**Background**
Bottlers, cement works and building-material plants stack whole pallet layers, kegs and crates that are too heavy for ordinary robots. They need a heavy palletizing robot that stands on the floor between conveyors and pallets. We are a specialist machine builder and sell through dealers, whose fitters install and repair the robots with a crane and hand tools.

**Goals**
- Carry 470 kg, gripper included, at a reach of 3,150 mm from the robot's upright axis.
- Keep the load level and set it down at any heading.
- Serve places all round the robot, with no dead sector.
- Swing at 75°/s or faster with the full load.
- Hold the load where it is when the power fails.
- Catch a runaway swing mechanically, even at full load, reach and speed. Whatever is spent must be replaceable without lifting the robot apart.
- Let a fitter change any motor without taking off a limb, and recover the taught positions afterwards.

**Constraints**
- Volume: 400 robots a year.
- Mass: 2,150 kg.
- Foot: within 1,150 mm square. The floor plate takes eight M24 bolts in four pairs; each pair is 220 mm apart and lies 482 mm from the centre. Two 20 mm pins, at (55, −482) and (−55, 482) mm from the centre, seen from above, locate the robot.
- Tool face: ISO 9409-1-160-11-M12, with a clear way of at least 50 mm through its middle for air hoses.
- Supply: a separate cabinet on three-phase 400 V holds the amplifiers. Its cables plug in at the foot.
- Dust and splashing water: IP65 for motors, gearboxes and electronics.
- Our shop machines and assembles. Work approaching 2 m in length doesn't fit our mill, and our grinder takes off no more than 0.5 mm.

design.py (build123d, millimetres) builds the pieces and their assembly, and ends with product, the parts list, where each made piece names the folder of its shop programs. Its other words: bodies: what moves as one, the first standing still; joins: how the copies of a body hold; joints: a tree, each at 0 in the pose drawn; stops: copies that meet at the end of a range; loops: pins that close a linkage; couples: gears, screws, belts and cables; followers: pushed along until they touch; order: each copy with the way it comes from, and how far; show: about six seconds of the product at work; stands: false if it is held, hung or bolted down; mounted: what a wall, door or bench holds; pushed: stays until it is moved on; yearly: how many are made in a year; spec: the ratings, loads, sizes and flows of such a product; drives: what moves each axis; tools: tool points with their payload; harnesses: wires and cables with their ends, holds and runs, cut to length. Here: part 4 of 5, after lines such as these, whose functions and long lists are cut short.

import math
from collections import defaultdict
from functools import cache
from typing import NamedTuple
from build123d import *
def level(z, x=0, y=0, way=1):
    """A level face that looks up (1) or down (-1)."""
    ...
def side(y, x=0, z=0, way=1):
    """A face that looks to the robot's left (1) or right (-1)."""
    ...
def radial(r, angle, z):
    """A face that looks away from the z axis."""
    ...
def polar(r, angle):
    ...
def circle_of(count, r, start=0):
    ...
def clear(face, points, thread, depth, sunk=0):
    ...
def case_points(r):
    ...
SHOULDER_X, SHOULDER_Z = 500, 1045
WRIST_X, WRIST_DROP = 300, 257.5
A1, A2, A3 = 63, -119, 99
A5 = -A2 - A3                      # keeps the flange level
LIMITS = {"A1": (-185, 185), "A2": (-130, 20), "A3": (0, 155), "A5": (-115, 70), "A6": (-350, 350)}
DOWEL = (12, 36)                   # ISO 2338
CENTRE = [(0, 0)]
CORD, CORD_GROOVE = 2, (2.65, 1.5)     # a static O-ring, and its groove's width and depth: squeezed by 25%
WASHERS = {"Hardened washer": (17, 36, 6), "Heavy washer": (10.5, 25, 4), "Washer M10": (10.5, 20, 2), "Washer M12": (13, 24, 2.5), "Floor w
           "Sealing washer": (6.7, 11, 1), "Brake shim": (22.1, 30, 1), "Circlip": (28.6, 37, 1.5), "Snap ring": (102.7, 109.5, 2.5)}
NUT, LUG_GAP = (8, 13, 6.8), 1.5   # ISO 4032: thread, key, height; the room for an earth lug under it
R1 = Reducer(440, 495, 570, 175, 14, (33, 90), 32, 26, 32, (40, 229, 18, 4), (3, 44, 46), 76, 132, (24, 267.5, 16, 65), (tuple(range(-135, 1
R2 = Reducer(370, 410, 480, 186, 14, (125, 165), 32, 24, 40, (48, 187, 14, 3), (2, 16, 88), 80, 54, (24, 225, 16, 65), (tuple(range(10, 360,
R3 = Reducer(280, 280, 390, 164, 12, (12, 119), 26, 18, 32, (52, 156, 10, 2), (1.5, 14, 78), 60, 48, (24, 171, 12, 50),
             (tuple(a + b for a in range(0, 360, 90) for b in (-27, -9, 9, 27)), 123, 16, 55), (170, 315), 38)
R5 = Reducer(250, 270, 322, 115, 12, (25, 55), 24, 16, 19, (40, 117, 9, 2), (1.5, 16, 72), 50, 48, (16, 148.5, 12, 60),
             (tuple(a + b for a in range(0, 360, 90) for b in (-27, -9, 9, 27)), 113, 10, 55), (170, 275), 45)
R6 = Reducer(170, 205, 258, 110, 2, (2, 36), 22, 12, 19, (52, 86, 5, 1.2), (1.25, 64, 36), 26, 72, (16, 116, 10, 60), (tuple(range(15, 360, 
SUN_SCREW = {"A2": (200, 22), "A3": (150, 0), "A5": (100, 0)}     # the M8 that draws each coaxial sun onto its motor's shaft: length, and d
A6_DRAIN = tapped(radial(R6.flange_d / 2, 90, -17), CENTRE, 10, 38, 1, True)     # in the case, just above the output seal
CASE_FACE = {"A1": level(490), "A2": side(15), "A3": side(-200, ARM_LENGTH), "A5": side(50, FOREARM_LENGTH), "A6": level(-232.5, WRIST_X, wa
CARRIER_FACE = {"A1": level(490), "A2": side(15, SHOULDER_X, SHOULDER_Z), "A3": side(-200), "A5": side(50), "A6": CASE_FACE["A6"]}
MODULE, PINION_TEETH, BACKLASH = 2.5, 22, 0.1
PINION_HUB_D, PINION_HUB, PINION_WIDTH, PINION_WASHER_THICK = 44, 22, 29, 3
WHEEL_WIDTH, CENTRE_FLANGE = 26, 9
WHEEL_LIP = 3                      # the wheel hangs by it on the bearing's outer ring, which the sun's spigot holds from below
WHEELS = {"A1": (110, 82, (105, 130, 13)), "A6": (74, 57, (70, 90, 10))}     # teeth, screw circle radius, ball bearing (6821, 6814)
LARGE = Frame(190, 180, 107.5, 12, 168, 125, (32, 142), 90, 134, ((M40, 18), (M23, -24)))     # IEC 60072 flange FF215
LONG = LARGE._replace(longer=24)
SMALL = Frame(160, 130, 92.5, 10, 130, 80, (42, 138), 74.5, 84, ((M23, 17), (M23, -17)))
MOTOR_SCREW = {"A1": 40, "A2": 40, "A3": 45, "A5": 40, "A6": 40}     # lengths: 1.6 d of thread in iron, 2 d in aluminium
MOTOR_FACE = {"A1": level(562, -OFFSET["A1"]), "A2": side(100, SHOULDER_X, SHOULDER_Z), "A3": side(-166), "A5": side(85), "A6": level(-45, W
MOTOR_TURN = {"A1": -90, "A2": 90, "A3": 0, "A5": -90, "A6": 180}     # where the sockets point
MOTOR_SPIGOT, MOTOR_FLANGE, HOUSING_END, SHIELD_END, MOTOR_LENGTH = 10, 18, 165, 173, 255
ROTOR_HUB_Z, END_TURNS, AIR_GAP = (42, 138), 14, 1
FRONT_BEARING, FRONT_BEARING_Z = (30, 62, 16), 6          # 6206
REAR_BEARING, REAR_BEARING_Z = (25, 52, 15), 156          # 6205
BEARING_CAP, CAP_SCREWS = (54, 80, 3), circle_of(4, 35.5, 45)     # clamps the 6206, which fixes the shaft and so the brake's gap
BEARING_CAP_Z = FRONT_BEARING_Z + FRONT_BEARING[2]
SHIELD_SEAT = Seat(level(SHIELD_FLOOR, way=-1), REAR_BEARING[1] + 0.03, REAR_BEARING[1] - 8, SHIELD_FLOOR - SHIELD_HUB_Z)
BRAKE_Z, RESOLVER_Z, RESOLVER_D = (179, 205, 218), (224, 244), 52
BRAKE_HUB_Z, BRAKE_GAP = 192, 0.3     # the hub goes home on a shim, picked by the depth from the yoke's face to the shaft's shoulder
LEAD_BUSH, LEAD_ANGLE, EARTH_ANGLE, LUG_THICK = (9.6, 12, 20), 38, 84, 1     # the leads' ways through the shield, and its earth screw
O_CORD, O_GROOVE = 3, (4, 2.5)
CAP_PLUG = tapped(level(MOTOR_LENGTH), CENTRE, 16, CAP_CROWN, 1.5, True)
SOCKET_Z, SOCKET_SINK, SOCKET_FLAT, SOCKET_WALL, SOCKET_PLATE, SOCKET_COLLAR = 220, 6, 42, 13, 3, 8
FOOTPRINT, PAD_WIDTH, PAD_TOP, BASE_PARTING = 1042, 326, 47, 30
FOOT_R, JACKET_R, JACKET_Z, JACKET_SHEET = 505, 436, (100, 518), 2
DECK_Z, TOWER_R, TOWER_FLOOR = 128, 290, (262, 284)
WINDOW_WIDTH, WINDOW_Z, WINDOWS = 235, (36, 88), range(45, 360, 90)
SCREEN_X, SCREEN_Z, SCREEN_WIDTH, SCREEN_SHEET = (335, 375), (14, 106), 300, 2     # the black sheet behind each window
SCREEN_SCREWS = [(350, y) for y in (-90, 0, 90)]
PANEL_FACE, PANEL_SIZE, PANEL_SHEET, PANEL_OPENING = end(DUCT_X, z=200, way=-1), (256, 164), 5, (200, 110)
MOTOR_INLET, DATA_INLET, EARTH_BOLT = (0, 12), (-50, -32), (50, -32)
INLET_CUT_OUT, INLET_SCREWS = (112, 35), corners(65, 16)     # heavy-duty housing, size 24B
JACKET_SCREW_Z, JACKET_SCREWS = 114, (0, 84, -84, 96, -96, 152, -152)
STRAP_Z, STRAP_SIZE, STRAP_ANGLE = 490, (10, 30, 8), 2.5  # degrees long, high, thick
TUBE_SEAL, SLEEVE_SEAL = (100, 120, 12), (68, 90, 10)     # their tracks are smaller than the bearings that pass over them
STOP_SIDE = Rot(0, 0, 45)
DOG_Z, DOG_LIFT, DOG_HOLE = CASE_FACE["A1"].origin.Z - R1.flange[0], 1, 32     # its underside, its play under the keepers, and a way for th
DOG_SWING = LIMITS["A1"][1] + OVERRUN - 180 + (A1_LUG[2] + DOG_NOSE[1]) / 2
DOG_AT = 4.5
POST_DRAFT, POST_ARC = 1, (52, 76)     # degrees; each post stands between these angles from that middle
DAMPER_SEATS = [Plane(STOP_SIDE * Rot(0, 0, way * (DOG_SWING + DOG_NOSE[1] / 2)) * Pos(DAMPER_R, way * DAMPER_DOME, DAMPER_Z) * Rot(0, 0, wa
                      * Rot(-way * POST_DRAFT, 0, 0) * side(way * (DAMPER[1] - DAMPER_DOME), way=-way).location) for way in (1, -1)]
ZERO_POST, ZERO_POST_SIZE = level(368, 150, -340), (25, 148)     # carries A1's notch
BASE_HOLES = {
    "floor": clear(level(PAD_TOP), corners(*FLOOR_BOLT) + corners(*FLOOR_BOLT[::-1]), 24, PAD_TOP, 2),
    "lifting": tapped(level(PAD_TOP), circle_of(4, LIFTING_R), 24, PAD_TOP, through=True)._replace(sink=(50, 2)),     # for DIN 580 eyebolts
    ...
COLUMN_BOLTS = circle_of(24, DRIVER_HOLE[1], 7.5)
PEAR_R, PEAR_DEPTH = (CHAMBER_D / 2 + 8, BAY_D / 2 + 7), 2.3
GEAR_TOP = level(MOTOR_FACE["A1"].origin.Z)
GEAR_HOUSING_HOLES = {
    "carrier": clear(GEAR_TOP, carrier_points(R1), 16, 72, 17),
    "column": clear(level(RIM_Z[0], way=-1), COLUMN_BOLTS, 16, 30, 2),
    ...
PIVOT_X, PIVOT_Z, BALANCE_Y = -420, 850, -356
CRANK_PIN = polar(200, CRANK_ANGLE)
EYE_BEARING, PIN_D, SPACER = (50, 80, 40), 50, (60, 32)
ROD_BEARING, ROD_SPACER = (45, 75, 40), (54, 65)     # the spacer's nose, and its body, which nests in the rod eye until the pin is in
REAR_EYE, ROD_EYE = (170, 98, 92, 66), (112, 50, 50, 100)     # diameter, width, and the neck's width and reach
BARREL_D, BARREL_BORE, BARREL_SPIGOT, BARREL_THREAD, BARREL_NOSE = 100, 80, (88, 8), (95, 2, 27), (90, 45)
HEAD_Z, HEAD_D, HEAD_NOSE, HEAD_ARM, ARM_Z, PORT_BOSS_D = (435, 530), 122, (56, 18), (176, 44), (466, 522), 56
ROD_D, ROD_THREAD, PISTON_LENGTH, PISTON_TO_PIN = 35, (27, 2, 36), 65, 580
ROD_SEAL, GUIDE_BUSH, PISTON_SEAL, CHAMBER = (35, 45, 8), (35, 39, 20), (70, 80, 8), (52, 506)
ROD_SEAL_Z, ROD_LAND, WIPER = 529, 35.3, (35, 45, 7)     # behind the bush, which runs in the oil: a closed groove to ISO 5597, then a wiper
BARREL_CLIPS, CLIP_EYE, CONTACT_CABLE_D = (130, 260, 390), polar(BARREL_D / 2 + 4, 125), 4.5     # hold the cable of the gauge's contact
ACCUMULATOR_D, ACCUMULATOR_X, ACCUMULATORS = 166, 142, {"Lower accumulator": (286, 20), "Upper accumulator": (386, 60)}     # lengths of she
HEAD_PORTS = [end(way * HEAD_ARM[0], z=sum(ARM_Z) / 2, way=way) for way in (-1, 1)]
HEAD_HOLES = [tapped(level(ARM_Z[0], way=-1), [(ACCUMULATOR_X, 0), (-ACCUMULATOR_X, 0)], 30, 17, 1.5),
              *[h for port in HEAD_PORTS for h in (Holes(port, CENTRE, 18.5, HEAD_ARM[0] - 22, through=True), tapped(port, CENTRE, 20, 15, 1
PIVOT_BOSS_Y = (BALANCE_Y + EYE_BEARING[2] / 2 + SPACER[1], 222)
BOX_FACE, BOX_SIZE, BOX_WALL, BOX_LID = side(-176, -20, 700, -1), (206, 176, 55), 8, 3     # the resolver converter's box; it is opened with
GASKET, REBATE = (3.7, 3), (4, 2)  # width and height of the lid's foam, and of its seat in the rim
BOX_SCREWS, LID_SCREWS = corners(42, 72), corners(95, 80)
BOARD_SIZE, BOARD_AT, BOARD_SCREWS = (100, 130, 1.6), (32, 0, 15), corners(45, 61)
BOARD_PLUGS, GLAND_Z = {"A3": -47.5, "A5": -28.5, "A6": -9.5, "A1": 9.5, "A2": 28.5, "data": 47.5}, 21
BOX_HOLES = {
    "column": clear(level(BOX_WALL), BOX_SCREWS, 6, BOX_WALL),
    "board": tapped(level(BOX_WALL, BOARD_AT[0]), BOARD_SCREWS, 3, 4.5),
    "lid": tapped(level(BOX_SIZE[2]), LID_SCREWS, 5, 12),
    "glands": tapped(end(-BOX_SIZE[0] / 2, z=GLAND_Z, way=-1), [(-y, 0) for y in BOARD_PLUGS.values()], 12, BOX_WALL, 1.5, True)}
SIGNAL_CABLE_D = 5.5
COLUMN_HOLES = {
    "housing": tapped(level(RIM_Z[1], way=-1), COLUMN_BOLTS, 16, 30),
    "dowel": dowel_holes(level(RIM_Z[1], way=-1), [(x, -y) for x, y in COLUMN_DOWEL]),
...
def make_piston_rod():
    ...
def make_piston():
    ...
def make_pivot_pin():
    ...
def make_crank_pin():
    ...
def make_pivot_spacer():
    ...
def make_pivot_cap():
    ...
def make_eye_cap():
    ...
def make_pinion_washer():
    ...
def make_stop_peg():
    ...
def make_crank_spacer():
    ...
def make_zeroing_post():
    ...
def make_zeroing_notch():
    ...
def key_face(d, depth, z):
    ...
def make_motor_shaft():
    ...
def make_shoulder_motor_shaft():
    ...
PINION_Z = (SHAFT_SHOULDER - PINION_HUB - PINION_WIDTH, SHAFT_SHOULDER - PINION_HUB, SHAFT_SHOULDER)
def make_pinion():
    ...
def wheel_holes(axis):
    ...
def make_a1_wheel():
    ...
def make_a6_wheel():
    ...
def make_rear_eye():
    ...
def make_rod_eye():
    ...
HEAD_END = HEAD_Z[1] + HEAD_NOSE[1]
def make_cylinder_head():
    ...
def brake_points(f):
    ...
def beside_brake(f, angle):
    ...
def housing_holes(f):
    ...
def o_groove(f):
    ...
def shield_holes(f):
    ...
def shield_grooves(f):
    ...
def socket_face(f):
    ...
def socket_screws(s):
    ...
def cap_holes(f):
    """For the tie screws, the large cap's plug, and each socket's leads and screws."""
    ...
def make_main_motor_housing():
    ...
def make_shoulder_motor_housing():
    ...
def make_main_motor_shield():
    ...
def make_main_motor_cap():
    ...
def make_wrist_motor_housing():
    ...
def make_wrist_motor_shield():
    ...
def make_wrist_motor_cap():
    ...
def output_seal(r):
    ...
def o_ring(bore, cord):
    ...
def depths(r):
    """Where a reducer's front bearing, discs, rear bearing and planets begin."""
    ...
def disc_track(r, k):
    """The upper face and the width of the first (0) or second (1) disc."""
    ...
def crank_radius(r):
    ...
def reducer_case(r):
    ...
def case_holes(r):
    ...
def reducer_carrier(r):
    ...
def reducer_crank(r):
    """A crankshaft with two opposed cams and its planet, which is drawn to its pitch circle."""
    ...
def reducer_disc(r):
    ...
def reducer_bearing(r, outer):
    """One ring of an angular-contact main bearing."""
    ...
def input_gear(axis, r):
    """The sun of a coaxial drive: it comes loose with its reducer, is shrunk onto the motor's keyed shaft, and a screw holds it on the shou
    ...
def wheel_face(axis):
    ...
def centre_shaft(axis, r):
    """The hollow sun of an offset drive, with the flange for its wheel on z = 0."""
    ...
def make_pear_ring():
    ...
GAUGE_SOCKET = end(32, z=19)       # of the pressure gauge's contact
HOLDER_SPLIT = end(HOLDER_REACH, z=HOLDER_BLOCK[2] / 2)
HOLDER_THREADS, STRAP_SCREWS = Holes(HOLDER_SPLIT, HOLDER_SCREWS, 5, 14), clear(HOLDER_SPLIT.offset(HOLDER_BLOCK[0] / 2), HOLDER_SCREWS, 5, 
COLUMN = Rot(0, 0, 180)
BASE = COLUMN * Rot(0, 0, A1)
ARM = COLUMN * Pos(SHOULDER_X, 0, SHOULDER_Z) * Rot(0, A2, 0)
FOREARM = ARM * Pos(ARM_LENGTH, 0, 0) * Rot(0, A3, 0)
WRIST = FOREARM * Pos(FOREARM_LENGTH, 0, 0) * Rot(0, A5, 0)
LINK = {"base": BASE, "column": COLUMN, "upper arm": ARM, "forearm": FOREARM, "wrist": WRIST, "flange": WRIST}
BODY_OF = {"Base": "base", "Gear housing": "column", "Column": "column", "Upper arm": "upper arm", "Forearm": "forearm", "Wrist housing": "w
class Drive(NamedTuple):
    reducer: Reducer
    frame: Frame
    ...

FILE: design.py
DRIVES = {"A1": Drive(R1, LARGE, "Main", "Main", "base", "column", "column", 1, A1, 76), "A2": Drive(R2, LONG, "Main", "Shoulder", "upper arm", "column", "column", 1, A2, 78),
          "A3": Drive(R3, LARGE, "Main", "Main", "upper arm", "forearm", "forearm", -1, A3, 73), "A5": Drive(R5, SMALL, "Wrist", "Wrist", "forearm", "wrist", "wrist", -1, A5, 100),
          "A6": Drive(R6, SMALL, "Wrist", "Wrist", "wrist", "flange", "wrist", -1, 0, 177)}
# Rated and peak N m at the joints: the lower of the reducer's rating, and the motor's times the ratio at 85%. A2: 55 x 264; A3: 44 x 290; A5: 18 x 180.
# The motors' ratings ask 17 kPa of A2's air gap (125 x 134) and 16 of A3's (125 x 110), which a shut motor on a large casting gives for long.
# At worst A2 holds 10100 beside its counterbalance, A3 8400 and A5 2000. Their brakes hold 29000, 31900 and 4500: A2's is nearly 1.5 times its load with the
# counterbalance empty. The top speeds (3430 rpm at A2's motor, 3520 at A3's) last for the middle of a move; the rated power is the mean over a cycle.
TORQUES = {"A1": (4900, 12200), "A2": (12000, 25000), "A3": (10000, 25000), "A5": (2700, 7800), "A6": (980, 2450)}


def balance_reach(shoulder):
    """From the counterbalance's pivot to its crank pin, in the column's frame."""
    pin = Pos(SHOULDER_X, 0, SHOULDER_Z) * Rot(0, shoulder, 0) * Pos(CRANK_PIN[0], 0, CRANK_PIN[1])
    return pin.position - Vector(PIVOT_X, 0, PIVOT_Z)


REACH = balance_reach(A2)
CYLINDER = COLUMN * Pos(PIVOT_X, BALANCE_Y, PIVOT_Z) * Rot(0, math.degrees(math.atan2(REACH.X, REACH.Z)), 0)
ROD = CYLINDER * Pos(0, 0, REACH.length)
PANEL, TUBE, BOX = BASE * PANEL_FACE.location, BASE * Pos(0, 0, TOWER_FLOOR[1]), COLUMN * BOX_FACE.location
MOTOR = {axis: LINK[d.motor] * MOTOR_FACE[axis].location * Rot(0, 0, MOTOR_TURN[axis]) for axis, d in DRIVES.items()}
OVER = Rot(180, 0, 0)
UP, DOWN, LEFT, RIGHT = (0, 0, 1), (0, 0, -1), (0, 1, 0), (0, -1, 0)

places, bodies, joins, joints, couples = defaultdict(list), defaultdict(list, base=[]), [], [], []


def point(frame, *xyz):
    return [round(v, 4) for v in (frame * Pos(*xyz)).position]


def direction(frame, way=UP):
    return [round(v, 6) for v in ((frame * Pos(*way)).position - frame.position).normalized()]


def up(z):
    return Pos(0, 0, z)


def place(piece, body, at):
    places[piece].append(at)
    bodies[body].append(last(piece))
    return last(piece)


def last(piece):
    return f"{piece}-{len(places[piece])}"


def bring(names, frame, way=UP, travel=60):
    return {"put": names, "from": direction(frame, way), "travel": travel}


def fit(piece, body, at, way=UP, travel=60, pressed=None, glued=None):
    """Places one copy, and gives the step that brings it along one of its own axes."""
    name = place(piece, body, at)
    if pressed or glued:
        joins.append([name, last(pressed or glued), "press" if pressed else "glue"])
    return bring([name], at, way, travel)


def in_groove(frame, groove):
    return frame * up(sum(groove[1:]) / 2)


def aside(name, steps, frame, way=UP, travel=300):
    return [{"group": name, "steps": steps}, bring(["@" + name], frame, way, travel)]


def screws(body, frame, holes, thread, length, kind="Screw", deep=5):
    seat = frame * holes.face.offset(-holes.sink[1]).location
    return bring([place(f"{kind} M{thread}x{length}", body, seat * Pos(*p)) for p in holes.points], seat, UP, length + holes.sink[1] + deep)


def on_washers(washer, body, frame, holes, thread, length, deep=5):
    seat = frame * holes.face.offset(-holes.sink[1]).location
    return [bring([place(washer, body, seat * Pos(*p)) for p in holes.points], seat, UP, holes.sink[1] + deep),
            screws(body, frame, holes._replace(face=holes.face.offset(WASHERS[washer][2])), thread, length, deep=deep)]


def cover_screws(body, frame, thickness, points, thread, length, kind="Button screw"):
    return screws(body, frame, clear(level(thickness), points, thread, thickness), thread, length, kind)


def bearing(name, at, inner_body, outer_body, seat, way=UP, travel=60):
    rings = [place(f"{name} inner ring", inner_body, at), place(f"{name} outer ring", outer_body, at)]
    if seat:
        joins.append([rings[1], last(seat), "press"])
    return bring(rings, at, way, travel)


def hinge(name, on, moves, frame, way=UP, **more):
    joints.append({"name": name, "type": "hinge", "on": on, "moves": moves, "at": point(frame, 0, 0, 0), "axis": direction(frame, way), **more})


def fit_notch(on, body):
    return fit("Zeroing notch", body, LINK[body] * NOTCHES[on].location, UP, 10, on)


def fittings(casting):
    body = BODY_OF[casting]
    faces = [*[("Oil plug", face) for on, face, _ in OIL_PLUGS if on == casting], *[(GAUGE_PINS[g.pin], g.face) for g in GAUGES.values() if g.on == casting],
             *[("Stop buffer", face) for on, face in BUFFERS if on == casting]]
    steps = [fit(piece, body, LINK[body] * face.location, travel=70 if "cartridge" in piece else 20) for piece, face in faces]
    if casting in NOTCHES:
        steps.append(fit_notch(casting, body))
    if casting in EARTH_FACES:      # on a spot left bare; the nut is run on here, and tightened when its lug is on
        at = LINK[body] * EARTH_FACES[casting].location
        steps += [fit("Earth stud", body, at, travel=45), fit("Earth nut", body, at * up(EARTH_COLLAR + LUG_GAP), travel=20)]
    for name, (on, bore, *_) in CLAMPS.items():
        if on == casting:
            at = LINK[body] * CLAMP_FACE[name].location
            steps.append(fit(f"Clamp {bore}", body, at, travel=20))
            if on == "Upper arm":       # in through the arm's open end
                steps[-1] = {"put": steps[-1]["put"], "path": [[15 * v for v in direction(at)], [400 * v for v in direction(at, (1 if name == "head" else -1, 0, 0))]]}
            holds[name] = {"by": last(f"Clamp {bore}"), "at": point(at, 0, 0, CLAMP_HEIGHT[bore]), "along": direction(at, (1, 0, 0))}
    return steps


def rotor_frame(axis):
    """A pinion stands with a gap toward its wheel's tooth."""
    return LINK[DRIVES[axis].motor] * MOTOR_FACE[axis].location * Rot(0, 0, {"A1": 180 / PINION_TEETH, "A6": 90 + 180 / PINION_TEETH}.get(axis, 0))


def fit_socket(piece, s, body, at):
    return [fit(f"M{s.d} socket flange", body, at, UP, 10), cover_screws(body, at, SOCKET_PLATE, socket_screws(s), s.screw, 10, "Screw"), fit(piece, body, at, UP, 20)]


def fit_motor(axis):
    """Builds a servomotor on the bench, and bolts it on. The housing is warmed to 160 C to take the stator."""
    d, at, turning, rotor = DRIVES[axis], MOTOR[axis], rotor_frame(axis), f"{axis} rotor"
    f, size, body = d.frame, d.size, d.motor
    rear, spindle = at * up(f.longer), turning * up(f.longer)
    housing, shield, cap, shaft = f"{d.length} motor housing", f"{size} motor shield", f"{size} motor cap", "Shoulder motor shaft" if f.longer else "Motor shaft"
    sockets = f"{size} power socket", "Signal socket"
    drive_key, brake_key = (turning * key_face(across, depth, z).location for across, _, depth, z in shaft_keys(f))
    _, _, leads, earth = shield_holes(f)
    steps = [
        fit(housing, body, at),
        fit(f"{d.length} stator", body, at, UP, 180, housing),
        bearing("Bearing 6206", at * up(FRONT_BEARING_Z), rotor, body, housing, UP, 200),
        fit("Bearing cap", body, at * up(BEARING_CAP_Z), UP, 180),
        cover_screws(body, at * up(BEARING_CAP_Z), BEARING_CAP[2], CAP_SCREWS, 4, 12, "Screw"),
        *aside(f"{axis} shaft", [fit(shaft, rotor, turning), fit(f"{d.length} rotor", rotor, turning, UP, 240, shaft),
                                 bearing("Bearing 6205", rear * up(REAR_BEARING_Z), rotor, body, None, UP, 100)], at, UP, 260),
        fit("Circlip", rotor, turning * up(FRONT_BEARING_Z) * OVER, UP, 80),
        *aside(f"{axis} shield", [fit(shield, body, rear), fit("Bearing spring", body, rear * SHIELD_SEAT.face.location),
                                  *[fit("Lead bush", body, rear * leads.face.location * Pos(*p, -leads.depth), UP, 25, shield) for p in leads.points],
                                  *[fit(f"{size} shield O-ring", body, in_groove(rear, groove), way, 20) for groove, way in zip(shield_grooves(f), (DOWN, UP))]], at, UP, 100),
        fit("Brake shim", rotor, spindle * up(BRAKE_HUB_Z) * OVER, DOWN),
        fit("Brake key", rotor, brake_key, UP, 10, shaft),
        fit(f"{size} brake yoke", body, rear, UP, 70),
        cover_screws(body, rear, BRAKE_Z[1] - 10, brake_points(f), 5, 25, "Screw"),
        fit(f"{size} brake armature", rotor, spindle, UP, 60, shaft),
        fit("Earth screw", body, rear * earth.face.location * Pos(*earth.points[0], LUG_THICK), UP, 15),
        fit("Resolver rotor", rotor, spindle * up(RESOLVER_Z[0]), UP, 30, shaft),
        *aside(f"{axis} cap", [fit(cap, body, rear), fit("Resolver stator", body, rear * up(RESOLVER_Z[0]), DOWN, 80, glued=cap),
                               *([] if f is SMALL else [fit("Cap plug", body, rear * CAP_PLUG.face.location, UP, 10)]),
                               *[step for piece, (s, y) in zip(sockets, f.sockets) for step in fit_socket(piece, s, body, rear * socket_face(f).location * Pos(y, 0))]], at, UP, 90),
        screws(body, rear, cap_holes(f)[0], 6, 80),
        fit("Shaft seal", body, at * up(-MOTOR_SPIGOT), DOWN, 70, housing),
        fit(f"{size} motor O-ring", body, in_groove(at, o_groove(f)), DOWN, 70),
        fit("Drive key", rotor, drive_key, UP, 10, shaft)]
    joins.extend([last(f"Bearing {number} inner ring"), last(shaft), "press"] for number in (6206, 6205))
    if axis in WHEELS:
        washer = turning * up(PINION_Z[0]) * OVER
        steps += [fit("Pinion", rotor, turning, DOWN), fit("Pinion washer", rotor, washer), cover_screws(rotor, washer, PINION_WASHER_THICK, CENTRE, 8, 20)]
    else:      # the sun is warmed to 120 C
        seat, (length, sunk) = LINK[d.carrier] * CARRIER_FACE[axis].location, SUN_SCREW[axis]
        steps += [fit(f"{axis} sun gear", rotor, seat, DOWN, 60, shaft), screws(rotor, seat * OVER, clear(level(d.reducer.length - 1), CENTRE, 8, length, sunk), 8, length)]
    hinge(rotor, body, rotor, at)
    motors[axis] = {part: last(piece) for part, piece in (("stator", f"{d.length} stator"), ("rotor", f"{d.length} rotor"), ("brake", f"{size} brake yoke"), ("resolver", "Resolver stator"),
                                                         ("spindle", "Resolver rotor"), ("earth", "Earth screw"), *zip(("power", "signal"), sockets))}
    return [*aside(f"{axis} motor", steps, at, UP, 330 if axis in WHEELS else 530), *on_washers(f"Washer M{f.bolt}", body, at, housing_holes(f)[0], f.bolt, MOTOR_SCREW[axis])]


def reducer_parts(axis):
    """Places a reducer's parts, and couples its cranks, discs and sun to the joint."""
    d = DRIVES[axis]
    r, at = d.reducer, LINK[d.carrier] * CARRIER_FACE[axis].location
    (pins, _, _, throw), (_, sun_teeth, planet_teeth) = r.pins, r.gears
    _, discs, rear, _ = depths(r)
    case = place(f"{axis} reducer case", d.case, LINK[d.case] * CASE_FACE[axis].location)
    parts = [case, place(f"{axis} reducer carrier", d.carrier, at), place(f"{axis} output seal", d.case, at * up(-r.nose - 9))]
    for seat in (at * up(-discs), at * up(-rear) * OVER):
        parts += [place(f"{axis} main bearing inner ring", d.carrier, seat), place(f"{axis} main bearing outer ring", d.case, seat)]
    driver = f"{axis} sun" if axis in WHEELS else f"{axis} rotor"
    if axis in WHEELS:
        parts.append(place(f"{axis} sun gear", driver, wheel_frame(axis)))
        hinge(driver, d.motor, driver, wheel_frame(axis), UP if axis == "A1" else DOWN)
    cranks = [at * Pos(*p) * Rot(0, 0, pins * d.sense * d.angle) for p in circle_of(3, crank_radius(r))]
    for k, crank in enumerate(cranks, 1):
        parts.append(place(f"{axis} crankshaft", f"{axis} crank {k}", crank))
        hinge(f"{axis} crank {k}", d.carrier, f"{axis} crank {k}", crank * up(-rear))
    couples.append({"follows": driver, "drive": f"{axis} crank 3", "ratio": -planet_teeth / sun_teeth - (d.motor == d.case) / pins, "between": [f"{axis} sun gear-1", parts[-1]], "unit": True})
    for k, way in enumerate((1, -1), 1):
        swing = Pos(*polar(way * throw, pins * d.sense * d.angle), disc_track(r, k - 1)[0])
        parts.append(place(f"{axis} cycloidal disc", f"{axis} disc {k}", at * swing * Rot(0, 0, 180 * (k - 1))))
        hinge(f"{axis} disc {k}", f"{axis} crank 2", f"{axis} disc {k}", at * swing * Pos(*polar(crank_radius(r), 120)))
        couples.append({"follows": f"{axis} disc {k}", "drive": axis, "ratio": -d.sense * pins, "between": [parts[-1], case], "unit": True})
    couples.extend({"follows": f"{axis} crank {k}", "drive": f"{axis} disc 1", "ratio": -1, "between": [f"{axis} crankshaft-{k}", f"{axis} cycloidal disc-1"], "unit": True} for k in (1, 2, 3))
    return parts


def sealed_reducer(axis):
    """The bought unit, with an O-ring greased into each of its mounting faces."""
    d = DRIVES[axis]
    at, sunk = LINK[d.case] * CASE_FACE[axis].location, CORD_GROOVE[1] - CORD / 2
    return [bring(reducer_parts(axis), at), *([fit(f"{axis} carrier O-ring", d.carrier, at * up(-sunk), UP, 10)] if d.reducer.rings[0] else []),
            fit(f"{axis} case O-ring", d.case, at * up(sunk - d.reducer.flange[1]), DOWN, d.reducer.length)]


def fit_reducer(axis):
    d = DRIVES[axis]
    r, at = d.reducer, LINK[d.case] * CASE_FACE[axis].location
    bolts = (ARM, ARM_HOLES["head"]) if r is R3 else (at, case_holes(r))
    dowels = fit_pins("Upper arm", ARM_HOLES[f"{axis} dowel"], "Dowel", "Diamond pin") if d.case == "upper arm" else []
    return [*dowels, *aside(f"{axis} reducer", sealed_reducer(axis), at, UP, 320), screws(d.case, *bolts, *r.case_bolts[2:])]


def wheel_frame(axis):
    return LINK[DRIVES[axis].motor] * wheel_face(axis).location * Rot(0, 0, 90 * (axis == "A6"))


def fit_wheel(axis, tube_body):
    at, sun, size = wheel_frame(axis), f"{axis} sun", WHEELS[axis][2]
    wheel = [fit(f"{axis} wheel", sun, at), bearing(f"{axis} wheel bearing", at * up(WHEEL_WIDTH - WHEEL_LIP - size[2]), tube_body, sun, f"{axis} wheel", DOWN, 40)]
    return [*aside(f"{axis} wheel set", wheel, at, UP, 100), screws(sun, at, wheel_holes(axis), 8, 25)]


def fit_pins(casting, holes, *pins):
    """A diamond pin is pressed in with its relief toward the joint's axis."""
    body = BODY_OF[casting]
    return [fit(pin, body, LINK[body] * holes.face.location * Pos(x, y, -DOWEL[1] / 2) * Rot(0, 0, math.degrees(math.atan2(y, x))), UP, 30, casting) for pin, (x, y) in zip(pins, holes.points)]


def carrier_bolts(axis, holes):
    d = DRIVES[axis]
    return screws(d.carrier, LINK[d.carrier], holes["carrier"], *d.reducer.carrier_bolts[2:], deep=300)


def column_bolt(p):
    """It comes in under the column's rim: straight, or from the side where a damper's post stands before it."""
    holes = GEAR_HOUSING_HOLES["column"]
    at, middle = COLUMN * holes.face.offset(-holes.sink[1]).location * Pos(*p), BASE * STOP_SIDE
    x, y, _ = (middle.inverse() * at).position
    angle, drop = math.degrees(math.atan2(y, x)), 120
    if POST_ARC[0] < abs(angle) < POST_ARC[1]:
        angle, drop = angle - math.copysign(95, angle), 80
    return {"put": [place("Screw M16x55", "column", at)], "path": [[0, 0, -drop], [400 * v for v in direction(middle, polar(1, angle))]]}


def fit_damper(at):
    return {"put": [place("Crash damper", "base", at)], "path": [[25 * v for v in direction(at)], [200 * v for v in direction(at, (1, 0, 0))]]}


def fit_screen(at):
    return [fit("Window screen", "base", at, DOWN, 120), screws("base", at, clear(level(SCREEN_Z[1] - SCREEN_SHEET, way=-1), SCREEN_SCREWS, 8, SCREEN_SHEET), 8, 20, "Button screw", 120)]


def jacket_screws(angles, z):
    return [fit("Button screw M6x10", "base", BASE * radial(JACKET_R, a, z).location, UP, 20) for a in angles]


def span(axis):
    return [limit - DRIVES[axis].angle for limit in LIMITS[axis]]


FLANGE, BLOCK, HOLDER = WRIST * CASE_FACE["A6"].location, WRIST * GAUGE_BLOCK_FACE.location, FOREARM * HOLDER_FACE.location
DOG = BASE * STOP_SIDE * Rot(0, 0, DOG_AT) * up(DOG_Z)
FLOOR_SEATS = [BASE * Pos(*p, PAD_TOP - BASE_HOLES["floor"].sink[1]) for p in BASE_HOLES["floor"].points]
PIVOT, CRANK = CYLINDER * side(0).location, ROD * side(0).location
holds, motors = {}, {}

hinge("A1", "base", "column", COLUMN * CASE_FACE["A1"].location, DOWN, range=span("A1"))
hinge("A2", "column", "upper arm", ARM, LEFT, range=span("A2"))
hinge("A3", "upper arm", "forearm", FOREARM * CARRIER_FACE["A3"].location, range=span("A3"))
hinge("A5", "forearm", "wrist", WRIST, LEFT, range=span("A5"))
hinge("A6", "wrist", "flange", FLANGE, range=span("A6"))
hinge("stop dog", "base", "dog", DOG, range=[-DOG_SWING - DOG_AT, DOG_SWING - DOG_AT])
hinge("cylinder swing", "column", "cylinder", PIVOT, range=[-20, 5])     # the crank ends its swing, not a stop
joints.append({"name": "stroke", "type": "slide", "on": "cylinder", "moves": "rod", "at": point(CYLINDER, 0, 0, HEAD_Z[1]), "axis": direction(CYLINDER),
               "range": [REAR_EYE[3] - BARREL_SPIGOT[1] - 1 + PISTON_LENGTH + PISTON_TO_PIN - REACH.length, HEAD_Z[0] + BARREL_NOSE[1] + PISTON_TO_PIN - REACH.length]})

order = [
    # Base and A1
    {"group": "base", "steps": [fit("Base", "base", BASE), *fittings("Base"), *[step for angle in WINDOWS for step in fit_screen(BASE * Rot(0, 0, angle))]]}, {"put": ["@base"]},
    fit("Zeroing post", "base", BASE * ZERO_POST.location, UP, 40, "Base"),
    fit_notch("Zeroing post", "base"),
    *aside("cable tube", [fit("Cable tube", "base", TUBE), fit("Tube O-ring", "base", in_groove(TUBE, TUBE_GROOVE), DOWN, 20)], TUBE, UP, 150),
    screws("base", TUBE, CABLE_TUBE[2], 6, 20),
    *fit_reducer("A1"),
    *fit_wheel("A1", "base"),
    fit("Snap ring", "base", TUBE * up(SNAP_RING_Z), UP, 70),
    fit("Stop dog", "dog", DOG, UP, 130),      # greased
    *aside("gear housing", [fit("Gear housing", "column", COLUMN),
                            fit("A1 carrier O-ring", "column", COLUMN * CARRIER_FACE["A1"].offset(PEAR_DEPTH - O_CORD / 2).location, DOWN, 40)], COLUMN, UP, 130),
    carrier_bolts("A1", GEAR_HOUSING_HOLES),
    fit("Tube seal", "column", COLUMN * GEAR_TOP.offset(-TUBE_SEAL[2]).location, pressed="Gear housing"),
    fit("Breather", "column", COLUMN * GEAR_TOP.location * Pos(*GEAR_HOUSING_HOLES["breather"].points[0]), UP, 20),
    *fit_pins("Gear housing", GEAR_HOUSING_HOLES["dowel"], "Diamond pin"),
    fit("Column", "column", COLUMN, UP, 100),
    *map(column_bolt, COLUMN_BOLTS),
    *[fit_damper(BASE * seat.location) for seat in DAMPER_SEATS],
    *fit_motor("A1"),
    *fittings("Column"),
    # Upper arm with both its reducers, and A2
    *aside("upper arm", [fit("Upper arm", "upper arm", ARM), *fittings("Upper arm"), *fit_reducer("A2"), *fit_reducer("A3")], ARM, RIGHT, 260),
    carrier_bolts("A2", COLUMN_HOLES),
    *fit_motor("A2"),
    # Forearm and A3
    *aside("forearm", [fit("Forearm", "forearm", FOREARM), *fittings("Forearm"), *fit_pins("Forearm", FOREARM_HOLES["pin"], "Diamond pin"),
                       fit("Stop peg", "forearm", FOREARM * WRIST_BUFFER_SEAT.location, UP, 70, "Forearm"),
                       fit("Wrist buffer", "forearm", FOREARM * WRIST_BUFFER_SEAT.location, UP, 40, "Stop peg"), *fit_reducer("A5")], FOREARM, LEFT, 120),
    *on_washers("Hardened washer", "forearm", FOREARM, FOREARM_HOLES["carrier"], *R3.carrier_bolts[2:], deep=300),
    *fit_motor("A3"),

    # Wrist
    *aside("wrist", [
        fit("Wrist housing", "wrist", WRIST), *fittings("Wrist housing"),
        *fit_pins("Wrist housing", WRIST_HOLES["pin"], "Diamond pin"),
        *aside("A6 gearing", [*sealed_reducer("A6"), *fit_wheel("A6", "flange")], FLANGE, UP, 130),
        screws("wrist", FLANGE, case_holes(R6)._replace(points=[p for p in case_points(R6) if p not in UNDER_BLOCK]), *R6.case_bolts[2:]),
        fit("Gauge block", "wrist", BLOCK),
        screws("wrist", BLOCK, BLOCK_SCREWS, 10, 75),
        fit("Zeroing cartridge", "wrist", BLOCK * BLOCK_GAUGE.face.location, UP, 30),
        fit("Drain plug", "wrist", FLANGE * A6_DRAIN.face.location, UP, 15),
        fit("Wrist sleeve", "flange", FLANGE, UP, 200),
        fit("Tool flange", "flange", FLANGE),
        screws("flange", FLANGE, FLANGE_HOLES["carrier"], *R6.carrier_bolts[2:]),
        fit("Sleeve seal", "wrist", WRIST * WRIST_SEATS[-1].face.location, pressed="Wrist housing"),
        *fit_motor("A6")], WRIST, LEFT, 200),
    *on_washers("Heavy washer", "wrist", WRIST, WRIST_HOLES["carrier"], *R5.carrier_bolts[2:], deep=300),
    *fit_motor("A5"),
    # Counterbalance. It is pinned without pressure and charged last, when the gearboxes are filled; oil and gas have no step here
    *aside("counterbalance", [
        fit("Rear eye", "cylinder", CYLINDER),
        fit("Barrel", "cylinder", CYLINDER),
        bearing("Eye bearing", PIVOT * up(-EYE_BEARING[2] / 2), "column", "cylinder", "Rear eye", DOWN, 80),
        fit("Pivot spacer", "column", PIVOT * up(EYE_BEARING[2] / 2)),
        *[fit("Barrel clip", "cylinder", CYLINDER * up(z), UP, 400) for z in BARREL_CLIPS],
        fit("Back-up ring", "cylinder", CYLINDER * up(BARREL_GROOVES[1][1])),
        fit("Barrel O-ring", "cylinder", in_groove(CYLINDER, BARREL_CORD)),
        *aside("piston", [fit("Piston rod", "rod", ROD), fit("Piston", "rod", ROD * up(-PISTON_TO_PIN), DOWN),
                          fit("Piston seal", "rod", ROD * up(PISTON_GROOVES[0][1] - PISTON_TO_PIN), DOWN)], ROD, UP, 370),
        *aside("cylinder head", [fit("Cylinder head", "cylinder", CYLINDER),
                                 fit("Guide bush", "cylinder", CYLINDER * up(CHAMBER[1]), DOWN, 120, "Cylinder head"),
                                 fit("Rod seal", "cylinder", CYLINDER * up(ROD_SEAL_Z), UP, 30),      # folded to a kidney, and let spring into its groove
                                 fit("Rod wiper", "cylinder", CYLINDER * up(HEAD_END) * OVER, DOWN, 20, "Cylinder head")], CYLINDER),
        fit("Rod boot", "cylinder", CYLINDER * up(HEAD_Z[1]), UP, 200, "Cylinder head"),
        fit("Boot clip", "cylinder", CYLINDER * up(HEAD_Z[1] + 3), UP, 200),
        fit("Rod eye", "rod", ROD),
        bearing("Rod bearing", CRANK * up(-ROD_BEARING[2] / 2), "upper arm", "rod", "Rod eye", DOWN),
        fit("Crank spacer", "upper arm", ARM * LUG_BOSS.location, DOWN),
        fit("Pressure gauge", "cylinder", CYLINDER * HEAD_PORTS[0].location * Rot(0, 0, 180), UP, 20),
        fit("Safety valve", "cylinder", CYLINDER * HEAD_PORTS[1].location, UP, 20)], CYLINDER, DOWN, 160),
    fit("Crank pin", "upper arm", ARM * LUG_BOSS.location, UP, 200),
    screws("upper arm", places["Crank pin"][0], CRANK_PIN_SHAPE[2], 16, 220),
    fit("Pin cover", "upper arm", ARM * LUG_FACE.location),
    cover_screws("upper arm", ARM * LUG_FACE.location, PIN_COVER[1], PIN_COVER_SCREWS, 8, 20),
    fit("Pivot pin", "column", PIVOT * up(-EYE_BEARING[2] / 2), DOWN, 640),
    fit("Eye cap", "column", PIVOT * up(-EYE_BEARING[2] / 2) * OVER),
    screws("column", places["Eye cap"][0], EYE_CAP[2], 16, 65),
    fit("Pivot cap", "column", COLUMN * side(PIVOT_BOSS_Y[1], PIVOT_X, PIVOT_Z).location),
    screws("column", places["Pivot cap"][0], PIVOT_CAP[2], 16, 40),
    # Electrics and covers
    *aside("converter box", [fit("Converter box", "column", BOX),
                             *[fit("Cable gland", "column", BOX * BOX_HOLES["glands"].face.location * Pos(*p), UP, 10) for p in BOX_HOLES["glands"].points],
                             bring([place("Standoff", "column", BOX * BOX_HOLES["board"].face.location * Pos(*p)) for p in BOX_HOLES["board"].points], BOX)], BOX, UP, 60),
    *on_washers("Sealing washer", "column", BOX, BOX_HOLES["column"], 6, 20, deep=BOX_SIZE[2]),
    fit("Converter board", "column", BOX * Pos(*BOARD_AT)),
    screws("column", BOX * Pos(*BOARD_AT), clear(level(BOARD_SIZE[2]), BOARD_SCREWS, 3, BOARD_SIZE[2]), 3, 6, deep=BOX_SIZE[2]),
    *aside("panel", [fit("Connector panel", "base", PANEL),
                     fit("Motor inlet", "base", PANEL * Pos(*MOTOR_INLET, PANEL_SHEET)),
                     cover_screws("base", PANEL * Pos(*MOTOR_INLET, PANEL_SHEET), 4, INLET_SCREWS, 4, 10, "Screw"),
                     fit("Data inlet", "base", PANEL * Pos(*DATA_INLET, PANEL_SHEET)),
                     fit("Earth bolt", "base", PANEL * Pos(*EARTH_BOLT, PANEL_SHEET)),
                     *[fit("Earth nut", "base", PANEL * Pos(*EARTH_BOLT, z) * OVER, UP, 25) for z in (0, -NUT[2] - LUG_GAP)],
                     fit("Earth nut", "base", PANEL * Pos(*EARTH_BOLT, PANEL_SHEET + NUT[2]), UP, 25)], PANEL, UP, 60),
    cover_screws("base", PANEL, PANEL_SHEET, BASE_HOLES["panel"].points, 6, 16, "Screw"),
    fit("Conduit holder", "forearm", HOLDER, UP, 20),
    cover_screws("forearm", HOLDER, HOLDER_TAB, CENTRE, 8, 25, "Screw"),
    fit("Conduit strap", "forearm", HOLDER, (1, 0, 0), 20),
    screws("forearm", HOLDER, STRAP_SCREWS, 5, 25),
    fit("Lid gasket", "column", BOX * up(BOX_SIZE[2] - REBATE[1]), glued="Converter box"),
    fit("Converter lid", "column", BOX * up(BOX_SIZE[2])),
    cover_screws("column", BOX * up(BOX_SIZE[2]), BOX_LID, LID_SCREWS, 5, 12),
    *[fit(name, "cylinder", CYLINDER * HEAD_HOLES[0].face.location * Pos(*p), UP, 20) for name, p in zip(ACCUMULATORS, HEAD_HOLES[0].points)],      # they hide the lid
    fit("Elbow cover", "forearm", FOREARM * side(COVER_Y).location, UP, 80),
    cover_screws("forearm", FOREARM * side(COVER_Y).location, COVER_SHEET, COVER_SCREWS, 5, 12),
    *aside("front jacket", [fit("Front jacket", "base", BASE),
                            *[fit("Seam strap", "base", BASE * up(STRAP_Z) * Rot(0, 0, a), (-1, 0, 0), 20) for a in (90, -90)],
                            *jacket_screws((90 - STRAP_ANGLE, STRAP_ANGLE - 90), STRAP_Z)], BASE, (1, 0, 0), 520),
    fit("Rear jacket", "base", BASE * Rot(0, 0, 180), (1, 0, 0), 520),
    *jacket_screws(JACKET_SCREWS, JACKET_SCREW_Z),
    *jacket_screws((90 + STRAP_ANGLE, -90 - STRAP_ANGLE), STRAP_Z),
    # On site, into the floor plate
    *[step for at in FLOOR_SEATS for step in (fit("Floor washer", "base", at), fit("Floor bolt", "base", at * up(WASHERS["Floor washer"][2]), UP, 130))]]
joins += [["Barrel-1", "Rear eye-1", "weld"],      # MAG fillet all round, tacked with the head screwed home and its arms upright
          ["Boot clip-1", "Rod boot-1", "clamp"], *[[f"Barrel clip-{k}", "Barrel-1", "clamp"] for k, _ in enumerate(BARREL_CLIPS, 1)],
          ["A1 wheel bearing inner ring-1", "Cable tube-1", "press"]]
couples += [{"follows": f"{axis} rotor", "drive": f"{axis} sun", "ratio": way * WHEELS[axis][0] / PINION_TEETH, "between": [pinion, f"{axis} wheel-1"]}
            for axis, pinion, way in (("A1", "Pinion-1", -1), ("A6", "Pinion-2", 1))]


# ---- Wiring. The servo amplifiers, the brake outputs and the stop circuit stand in the cabinet; the cables end at the base's panel.
# 400 V three-phase, one amplifier a motor, through the motor inlet's 70 A contacts: A1 and A3 26 A rated, A2 31 A (62 A peak) on M40 plugs and 10 mm2 (A1: 6);
# A5 and A6 9 A (27 A peak) on 1.5 mm2 and M23 plugs. The most that lasts is 25 A on A2, 20 A on A3 and 7 A on A5, holding the full load.
# The motors' cores are loose and fine-stranded: they bear over 500 degrees of twist a metre, and the 610 mm along A1 ask 300.
# 24 V brakes, 1.3 A each at most, from the cabinet's brake outputs on two cores a motor; a stop cuts amplifiers and brake supply, and the brakes close.
# 24 V logic, 0.3 A, through the data inlet to the converter board (fused 1 A), which makes 12 V for the resolvers and 3.3 V for its controller.
# Each resolver and winding thermistor reaches its own input of that board on a screened cable; RS-422 in the data cable carries the readings.
# The pressure gauge's contact opens under 120 bar; it lies in the cabinet's 24 V stop circuit, on two more pins of the data inlet.
# Earth runs from the panel's bolt to the motor inlet, and from there on cores of its own to a stud on each link and to a screw in each motor's shield.

def hold(frame, at, way, **more):
    return {"at": point(frame, *at), "along": direction(frame, way), **more}


def frame_of(copy):
    piece, number = copy.rsplit("-", 1)
    return places[piece][int(number) - 1]


def motor_plug(socket, s, pins):
    at = frame_of(socket)
    return {"on": socket, "by": f"M{s.d} {pins}", "at": point(at, 0, -s.reach, s.rise), "out": direction(at, RIGHT)}


def ring_lug(stud, seat, thread=8):
    return {"on": stud, "by": f"ring M{thread}", "at": point(seat, 0, 0, 0), "out": direction(seat, (-1, 0, 0)), "row": direction(seat)}


def resolver_nets(axis):
    return "REF+", "REF-", f"{axis}_SIN+", f"{axis}_SIN-", f"{axis}_COS+", f"{axis}_COS-", f"{axis}_TEMP", "GND"


def run(start, length, stop, *legs, cover=None):
    """A free length between two ends or holds, led through legs of (frame, point, point, ...)."""
    via = [start, length, *[point(frame, *p) for frame, *spots in legs for p in spots], stop]
    return {"via": via, "cover": cover} if cover else via


def power_cores(axis, kind, most=10):
    """Net, pin, wire and lasting amps of a motor's phases, earth and brake."""
    mm2, amps = POWER[axis]
    return [("PE" if net == "PE" else f"{axis}_{net}", pin, f"{0.75 if 'BRAKE' in net else min(mm2, most)} mm2 {kind} 600 V {colour}", amps if len(net) == 1 else 1.3 * (net != "PE"))
            for pin, (net, colour) in enumerate(POWER_CORES, 1)]


POWER_CORES = (("U", "black"), ("V", "brown"), ("PE", "green-yellow"), ("BRAKE+", "white"), ("BRAKE-", "blue"), ("W", "grey"))
POWER = {"A1": (6, 16), "A2": (10, 25), "A3": (10, 20), "A5": (1.5, 7), "A6": (1.5, 6)}     # mm2, lasting amps
CONTACT = frame_of("Pressure gauge-1") * GAUGE_SOCKET.location
PAIR_COLOURS = ("white", "brown", "green", "yellow", "grey", "pink", "blue", "red")
DATA_NETS = ("+24V", "GND", "RX+", "RX-", "TX+", "TX-")
BOARD_REFS = {name: f"J{k}" for k, name in enumerate(BOARD_PLUGS, 1)}

ends = {"motor inlet": {"on": "Connector panel-1", "drawn": "Motor inlet-1", "by": "heavy-duty 36", "amps": 70, "at": point(PANEL, *MOTOR_INLET, PANEL_SHEET - 16), "out": direction(PANEL, DOWN)},
        "data inlet": {"on": "Connector panel-1", "drawn": "Data inlet-1", "by": "M23 12", "at": point(PANEL, *DATA_INLET, PANEL_SHEET - 12), "out": direction(PANEL, DOWN)},
        "earth": ring_lug("Earth bolt-1", PANEL * Pos(*EARTH_BOLT, -NUT[2]) * OVER),
        "pressure": {"on": "Pressure gauge-1", "by": "M12 4", "at": point(CONTACT, 0, 0, 0), "out": direction(CONTACT)},
        **{f"{BODY_OF[casting]} earth": ring_lug(f"Earth stud-{k}", frame_of(f"Earth stud-{k}") * up(EARTH_COLLAR)) for k, casting in enumerate(EARTH_FACES, 1)}}
cables = [{"kind": "3x2x0.14 screened robot cable", "d": SIGNAL_CABLE_D, "from": "data inlet", "to": "data input",
           "cores": [[net, str(k), str(k), PAIR_COLOURS[k - 1], 0.3 if k < 3 else 0.03] for k, net in enumerate(DATA_NETS, 1)]},
          {"kind": "2x0.25 screened robot cable", "d": CONTACT_CABLE_D, "from": "data inlet", "to": "pressure", "cores": [["PRESSURE+", "7", "1", "brown", 0.02], ["PRESSURE-", "8", "4", "black", 0.02]]}]
wires = [["PE", f"{name}.1", f"motor inlet.{pin}", f"{'10 mm2' if pin < 33 else '4 mm2 flex'} green-yellow"] for pin, name in enumerate((name for name in ends if "earth" in name), 31)]
for k, name in enumerate(BOARD_PLUGS, 1):
    ends[f"{name} input"] = {"board": "Converter board-1", "ref": BOARD_REFS[name], "fitted_in_place": True, "keyed": "by a label on each lead"}     # the housings are alike
    holds[f"{name} gland"] = hold(frame_of(f"Cable gland-{k}"), (0, 0, 7), DOWN, by=f"Cable gland-{k}")
for k, (axis, drive) in enumerate(DRIVES.items()):
    ends |= {f"{axis} {plug}": motor_plug(motors[axis][plug], s, pins) for plug, (s, _), pins in zip(("power", "signal"), drive.frame.sockets, (6, 12))}
    wires += [[net, f"motor inlet.{6 * k + pin}", f"{axis} power.{pin}", wire, amps] for net, pin, wire, amps in power_cores(axis, "flex")]
    cables.append({"kind": "4x2x0.14 screened robot cable", "d": SIGNAL_CABLE_D, "from": f"{axis} input", "to": f"{axis} signal",
                   "cores": [[net, str(pin), str(pin), PAIR_COLOURS[pin - 1], 0.05] for pin, net in enumerate(resolver_nets(axis), 1)]})
holds |= {"duct": hold(BASE * CLAMP_FACE["base"].location, (-40, 0, CLAMP_HEIGHT[32]), (1, 0, 0)), "tail": hold(COLUMN, (-340, 45, 775), DOWN, body="column"), "fan": hold(COLUMN, (-235, -205, 700), (1, 0, 0), body="column"),
          "slot": hold(HOLDER, HOLDER_SPLIT.origin, DOWN, by="Conduit holder-1", after="Conduit strap-1"),
          **{f"barrel {k}": hold(CYLINDER, (*CLIP_EYE, z), UP, by=f"Barrel clip-{k}") for k, z in enumerate(BARREL_CLIPS, 1)},
          "fork": hold(ARM, (ARM_PADS[1] + 35, -432, 0), (1, 0, 0), body="upper arm"), "cheek": hold(WRIST, (WRIST_X - 78, -25, CLAMP_FACE["wrist"].origin.Z + CLAMP_HEIGHT[32]), LEFT, body="wrist")}
THICK, THIN = "conduit 32", "conduit 23"
runs = [
    run("motor inlet", 222, "duct", cover="ties"), run("data inlet", 202, "duct"), run("earth", 210, "duct"), run("motor inlet", 240, "base earth"), run("duct", 40, "base"),
    # Up the hollow A1 axis, where the bundle twists
    run("base", 1130, "well", (BASE, (-90, 0, 117), (-12, 0, 170)), (COLUMN, (0, 0, 260), (0, 0, 600), (8, 8, 790), (-50, 75, 880)), cover="braid"),
    run("well", 250, "tail", (COLUMN, (-290, 75, 860)), cover="braid"),
    run("tail", 150, "column earth"),
    run("tail", 420, "A1 power", (COLUMN, (-310, -15, 650), (-260, -112, 615), (-185, -119, 603)), cover="sleeve"),
    run("tail", 350, "A1 signal", (COLUMN, (-305, -30, 680), (-245, -118, 640), (-190, -115, 660))),
    run("tail", 485, "wall", (COLUMN, (-310, 90, 665), (-220, 122, 630), (-110, 120, 675)), cover="braid"),
    *[run("wall", length, f"A2 {plug}", (COLUMN, (130, 100 + y, 868), (320, 100 + y, 958), (385, 135 + y, 950), (x, 145, 925)), cover=cover)
      for plug, length, x, y, cover in (("power", 650, 450, 8, "sleeve"), ("signal", 765, 490, -6, None))],
    run("tail", 350, "fan", (COLUMN, (-340, -50, 700), (-315, -165, 695)), cover="braid"),
    *[run("fan", round(112 + abs(y) / 4), f"{name} gland") for name, y in BOARD_PLUGS.items()],
    *[run(f"{name} gland", 91, f"{name} input") for name in BOARD_PLUGS],
    run("fan", 375, "barrel 1", (COLUMN, (-190, -245, 720), (-250, -280, 775), (-335, -290, 845))),
    run("barrel 1", 131, "barrel 2"), run("barrel 2", 131, "barrel 3"), run("barrel 3", 255, "pressure"),
    # Round the shoulder, through the upper arm, round the elbow
    run("tail", 800, "disc", (COLUMN, (-350, -50, 660), (-360, -190, 650), (-330, -350, 625), (-200, -415, 618)), cover=THICK),
    run("disc", 1080, "foot", (COLUMN, (230, -400, 620), (430, -380, 700)), (ARM, (-100, -400, -30), (60, -432, -10)), cover=THICK),
    run("foot", 795, "head", cover=THICK),
    run("head", 35, "fork"), run("fork", 135, "upper arm earth"),
    run("fork", 1160, "elbow", (ARM, (1180, -440, 30), (1380, -440, 45), (1550, -380, -40), (1560, -260, -190)), cover=THICK),
    run("fork", 800, "slot", (ARM, (1130, -450, -40), (1210, -490, -130), (1270, -420, -340), (1290, -300, -385)), cover=THIN),
    *[run("slot", length, f"A3 {plug}", (FOREARM, (380, -120, 55 + z), (290, y, 25 + z), (170, y - 30, z)), cover=cover)
      for plug, length, y, z, cover in (("power", 390, -95, -18, "sleeve"), ("signal", 420, -68, 24, None))],
    # Along the forearm to the wrist
    run("elbow", 269, "waist", cover=THIN), run("waist", 385, "tip", cover=THIN), run("elbow", 150, "forearm earth"),
    run("tip", 610, "wrist", (FOREARM, (1030, -225, 30)), (WRIST, (170, -200, -20)), cover=THIN),
    run("wrist", 30, "cheek"),
    *[run("cheek", length, f"A5 {plug}", (WRIST, (185, 55, 50), (130 + x, 100, 135), (55 + x, 150, 125)), cover=cover)
      for plug, length, x, cover in (("power", 420, 10, "sleeve"), ("signal", 440, -10, None))],
    run("cheek", 195, "A6 power", cover="sleeve"), run("cheek", 225, "A6 signal"), run("cheek", 80, "wrist earth")]
harnesses = [{"name": "Cable set", "after": "@panel", "ends": ends, "holds": holds, "runs": runs, "cables": cables, "wires": wires}]


def motor_leads(axis):
    """Inside a motor: winding, earth and brake to the power socket, resolver and thermistor to the signal socket. Phases and thermistor pass the shield by bushes of their own."""
    f, parts = DRIVES[axis].frame, motors[axis]
    at, top, wall = MOTOR[axis] * up(f.longer), f.stack[1] + END_TURNS, socket_face(f).origin.X
    (x, y), (power, power_y), (signal, signal_y) = beside_brake(f, LEAD_ANGLE), *f.sockets
    over, less = BRAKE_Z[2] + 9, 10 * (f is SMALL)

    def lead(part, spot, out, pitch):
        return {"on": parts[part], "by": "lead", "at": point(at, *spot), "out": direction(at, out), "row": direction(at, LEFT), "pitch": pitch}

    def contacts(part, s, y, count):
        """Each lead ends in a crimped contact, which snaps into a chamber of its own in the insert."""
        pins = {str(k): point(at, wall, y + u, SOCKET_Z + v) for k, (u, v) in enumerate(circle_of(count, s.way / 3), 1)}
        return lead(part, (wall, y, SOCKET_Z), (-1, 0, 0), s.way / 3) | {"by": "ferrule", "fitted_in_place": True, "pins": pins}

    u, v, earth, plus, minus, w = power_cores(axis, "PTFE flex", 6)
    signals = [(net, pin, f"{'AWG28 PTFE' if pin < 7 else 'AWG24 PTFE 600 V'} {PAIR_COLOURS[pin - 1]}", 0.05) for pin, net in enumerate(resolver_nets(axis), 1)]
    power, signal = contacts("power", power, power_y, 6), contacts("signal", signal, signal_y, 8)
    winding = lead("stator", (x, y, top), UP, 4) | {"pins": {str(k): point(at, x + dx, y + dy, top) for k, (dx, dy) in enumerate(circle_of(3, 2.3), 1)}}
    screw = ring_lug(parts["earth"], frame_of(parts["earth"]) * up(-LUG_THICK) * Rot(0, 0, EARTH_ANGLE + 80), 4)
    leads = {"winding": (winding, power, (u, v, w), 135 if f is SMALL else 141, (x, y, 185), (x, y, 210), (x - 14, y - 6, over + 3), (wall - 32, power_y + 3, over)),
             "earth": (screw, power, (earth,), 125 - less, (*beside_brake(f, 56), 205), (wall - 44, power_y + 18, over + 4)),
             "brake": (lead("brake", (*polar(f.brake_d / 2, 22), BRAKE_Z[0] + 8), (1, 0, 0), 2.5), power, (plus, minus), 95, (*beside_brake(f, 26), 205), (wall - 30, power_y + 10, over + 6)),
             "thermistor": (lead("stator", (x, -y, top), UP, 2), signal, signals[6:], 140 if f is SMALL else 136, (x, -y, 185), (x, -y, 210), (x - 12, 6 - y, over + 3), (wall - 30, signal_y - 2, over)),
             "resolver": (lead("resolver", (18, -12, RESOLVER_Z[0] - 1.5), (1, 0, 0), 1), signal, signals[:6], 90 - less, (38, -10, 223), (wall - 28, -4, 232))}
    return [{"name": f"{axis} {name} leads", "after": parts["spindle"], "ends": {name: start, "socket": stop}, "runs": [run(name, length, "socket", (at, *way))],
             "wires": [[net, f"{name}.{k}", f"socket.{pin}", size, load] for k, (net, pin, size, load) in enumerate(wires, 1)]} for name, (start, stop, wires, length, *way) in leads.items()]


harnesses += [harness for axis in DRIVES for harness in motor_leads(axis)]


def copies(piece, shape):
    return [at * shape for at in places[piece]]


if __name__ == "__main__":
    assembly = Compound(children=[
        *copies("Base", make_base()),  # Base
        *copies("Gear housing", make_gear_housing()),  # Gear housing
        *copies("Column", make_column()),  # Column
        *copies("Upper arm", make_upper_arm()),  # Upper arm
        *copies("Forearm", make_forearm()),  # Forearm
        *copies("Wrist housing", make_wrist_housing()),  # Wrist housing
        *copies("Front jacket", make_front_jacket()),  # Front jacket
        *copies("Rear jacket", make_rear_jacket()),  # Rear jacket
        *copies("Window screen", make_window_screen()),  # Window screen
        *copies("Seam strap", make_seam_strap()),  # Seam strap
        *copies("Connector panel", make_connector_panel()),  # Connector panel
        *copies("Elbow cover", make_elbow_cover()),  # Elbow cover
        *copies("Converter box", make_converter_box()),  # Converter box
        *copies("Converter lid", make_converter_lid()),  # Converter lid
        *copies("Lid gasket", make_lid_gasket()),  # Lid gasket
        *copies("Converter board", make_converter_board()),  # Converter board
        *copies("Cable tube", make_cable_tube()),  # Cable tube
        *copies("Wrist sleeve", make_wrist_sleeve()),  # Wrist sleeve
        *copies("Tool flange", make_tool_flange()),  # Tool flange
        *copies("Pinion", make_pinion()),  # Pinion
        *copies("A1 wheel", make_a1_wheel()),  # A1 wheel
        *copies("A6 wheel", make_a6_wheel()),  # A6 wheel
        *copies("Pinion washer", make_pinion_washer()),  # Pinion washer
        *copies("Motor shaft", make_motor_shaft()),  # Motor shaft
        *copies("Shoulder motor shaft", make_shoulder_motor_shaft()),  # Shoulder motor shaft
        *copies("Bearing cap", make_bearing_cap()),  # Bearing cap
        *copies("Shoulder motor housing", make_shoulder_motor_housing()),  # Shoulder motor housing
        *copies("Main motor housing", make_main_motor_housing()),  # Main motor housing
        *copies("Main motor shield", make_main_motor_shield()),  # Main motor shield
        *copies("Main motor cap", make_main_motor_cap()),  # Main motor cap
        *copies("Wrist motor housing", make_wrist_motor_housing()),  # Wrist motor housing
        *copies("Wrist motor shield", make_wrist_motor_shield()),  # Wrist motor shield
        *copies("Wrist motor cap", make_wrist_motor_cap()),  # Wrist motor cap
        *copies("Barrel", make_barrel()),  # Barrel
        *copies("Rear eye", make_rear_eye()),  # Rear eye
        *copies("Cylinder head", make_cylinder_head()),  # Cylinder head
        *copies("Piston", make_piston()),  # Piston
        *copies("Piston rod", make_piston_rod()),  # Piston rod
        *copies("Rod eye", make_rod_eye()),  # Rod eye
        *copies("Pivot pin", make_pivot_pin()),  # Pivot pin
        *copies("Crank pin", make_crank_pin()),  # Crank pin
        *copies("Crank spacer", make_crank_spacer()),  # Crank spacer
        *copies("Pin cover", make_pin_cover()),  # Pin cover
        *copies("Pivot spacer", make_pivot_spacer()),  # Pivot spacer
        *copies("Pivot cap", make_pivot_cap()),  # Pivot cap
        *copies("Eye cap", make_eye_cap()),  # Eye cap
        *copies("Stop dog", make_stop_dog()),  # Stop dog
        *copies("Stop peg", make_stop_peg()),  # Stop peg
        *copies("Zeroing post", make_zeroing_post()),  # Zeroing post
        *copies("Zeroing notch", make_zeroing_notch()),  # Zeroing notch
        *copies("Gauge block", make_gauge_block()),  # Gauge block
        *copies("A1 reducer case", reducer_case(R1)),  # A1 reducer case
        *copies("A1 reducer carrier", reducer_carrier(R1)),  # A1 reducer carrier
        *copies("A1 crankshaft", reducer_crank(R1)),  # A1 crankshaft
        *copies("A1 cycloidal disc", reducer_disc(R1)),  # A1 cycloidal disc
        *copies("A1 sun gear", centre_shaft("A1", R1)),  # A1 sun gear
        *copies("A1 main bearing inner ring", reducer_bearing(R1, False)),  # A1 main bearing inner ring
        *copies("A1 main bearing outer ring", reducer_bearing(R1, True)),  # A1 main bearing outer ring
        *copies("A1 output seal", output_seal(R1)),  # A1 output seal
        *copies("A1 carrier O-ring", make_pear_ring()),  # A1 carrier O-ring
        *copies("A1 case O-ring", o_ring(R1.rings[1], CORD)),  # A1 case O-ring
        *copies("A2 reducer case", reducer_case(R2)),  # A2 reducer case
        *copies("A2 reducer carrier", reducer_carrier(R2)),  # A2 reducer carrier
        *copies("A2 crankshaft", reducer_crank(R2)),  # A2 crankshaft
        *copies("A2 cycloidal disc", reducer_disc(R2)),  # A2 cycloidal disc
        *copies("A2 sun gear", input_gear("A2", R2)),  # A2 sun gear
        *copies("A2 main bearing inner ring", reducer_bearing(R2, False)),  # A2 main bearing inner ring
        *copies("A2 main bearing outer ring", reducer_bearing(R2, True)),  # A2 main bearing outer ring
        *copies("A2 output seal", output_seal(R2)),  # A2 output seal
        *copies("A2 carrier O-ring", o_ring(R2.rings[0], CORD)),  # A2 carrier O-ring
        *copies("A2 case O-ring", o_ring(R2.rings[1], CORD)),  # A2 case O-ring
        *copies("A3 reducer case", reducer_case(R3)),  # A3 reducer case
        *copies("A3 reducer carrier", reducer_carrier(R3)),  # A3 reducer carrier
        *copies("A3 crankshaft", reducer_crank(R3)),  # A3 crankshaft
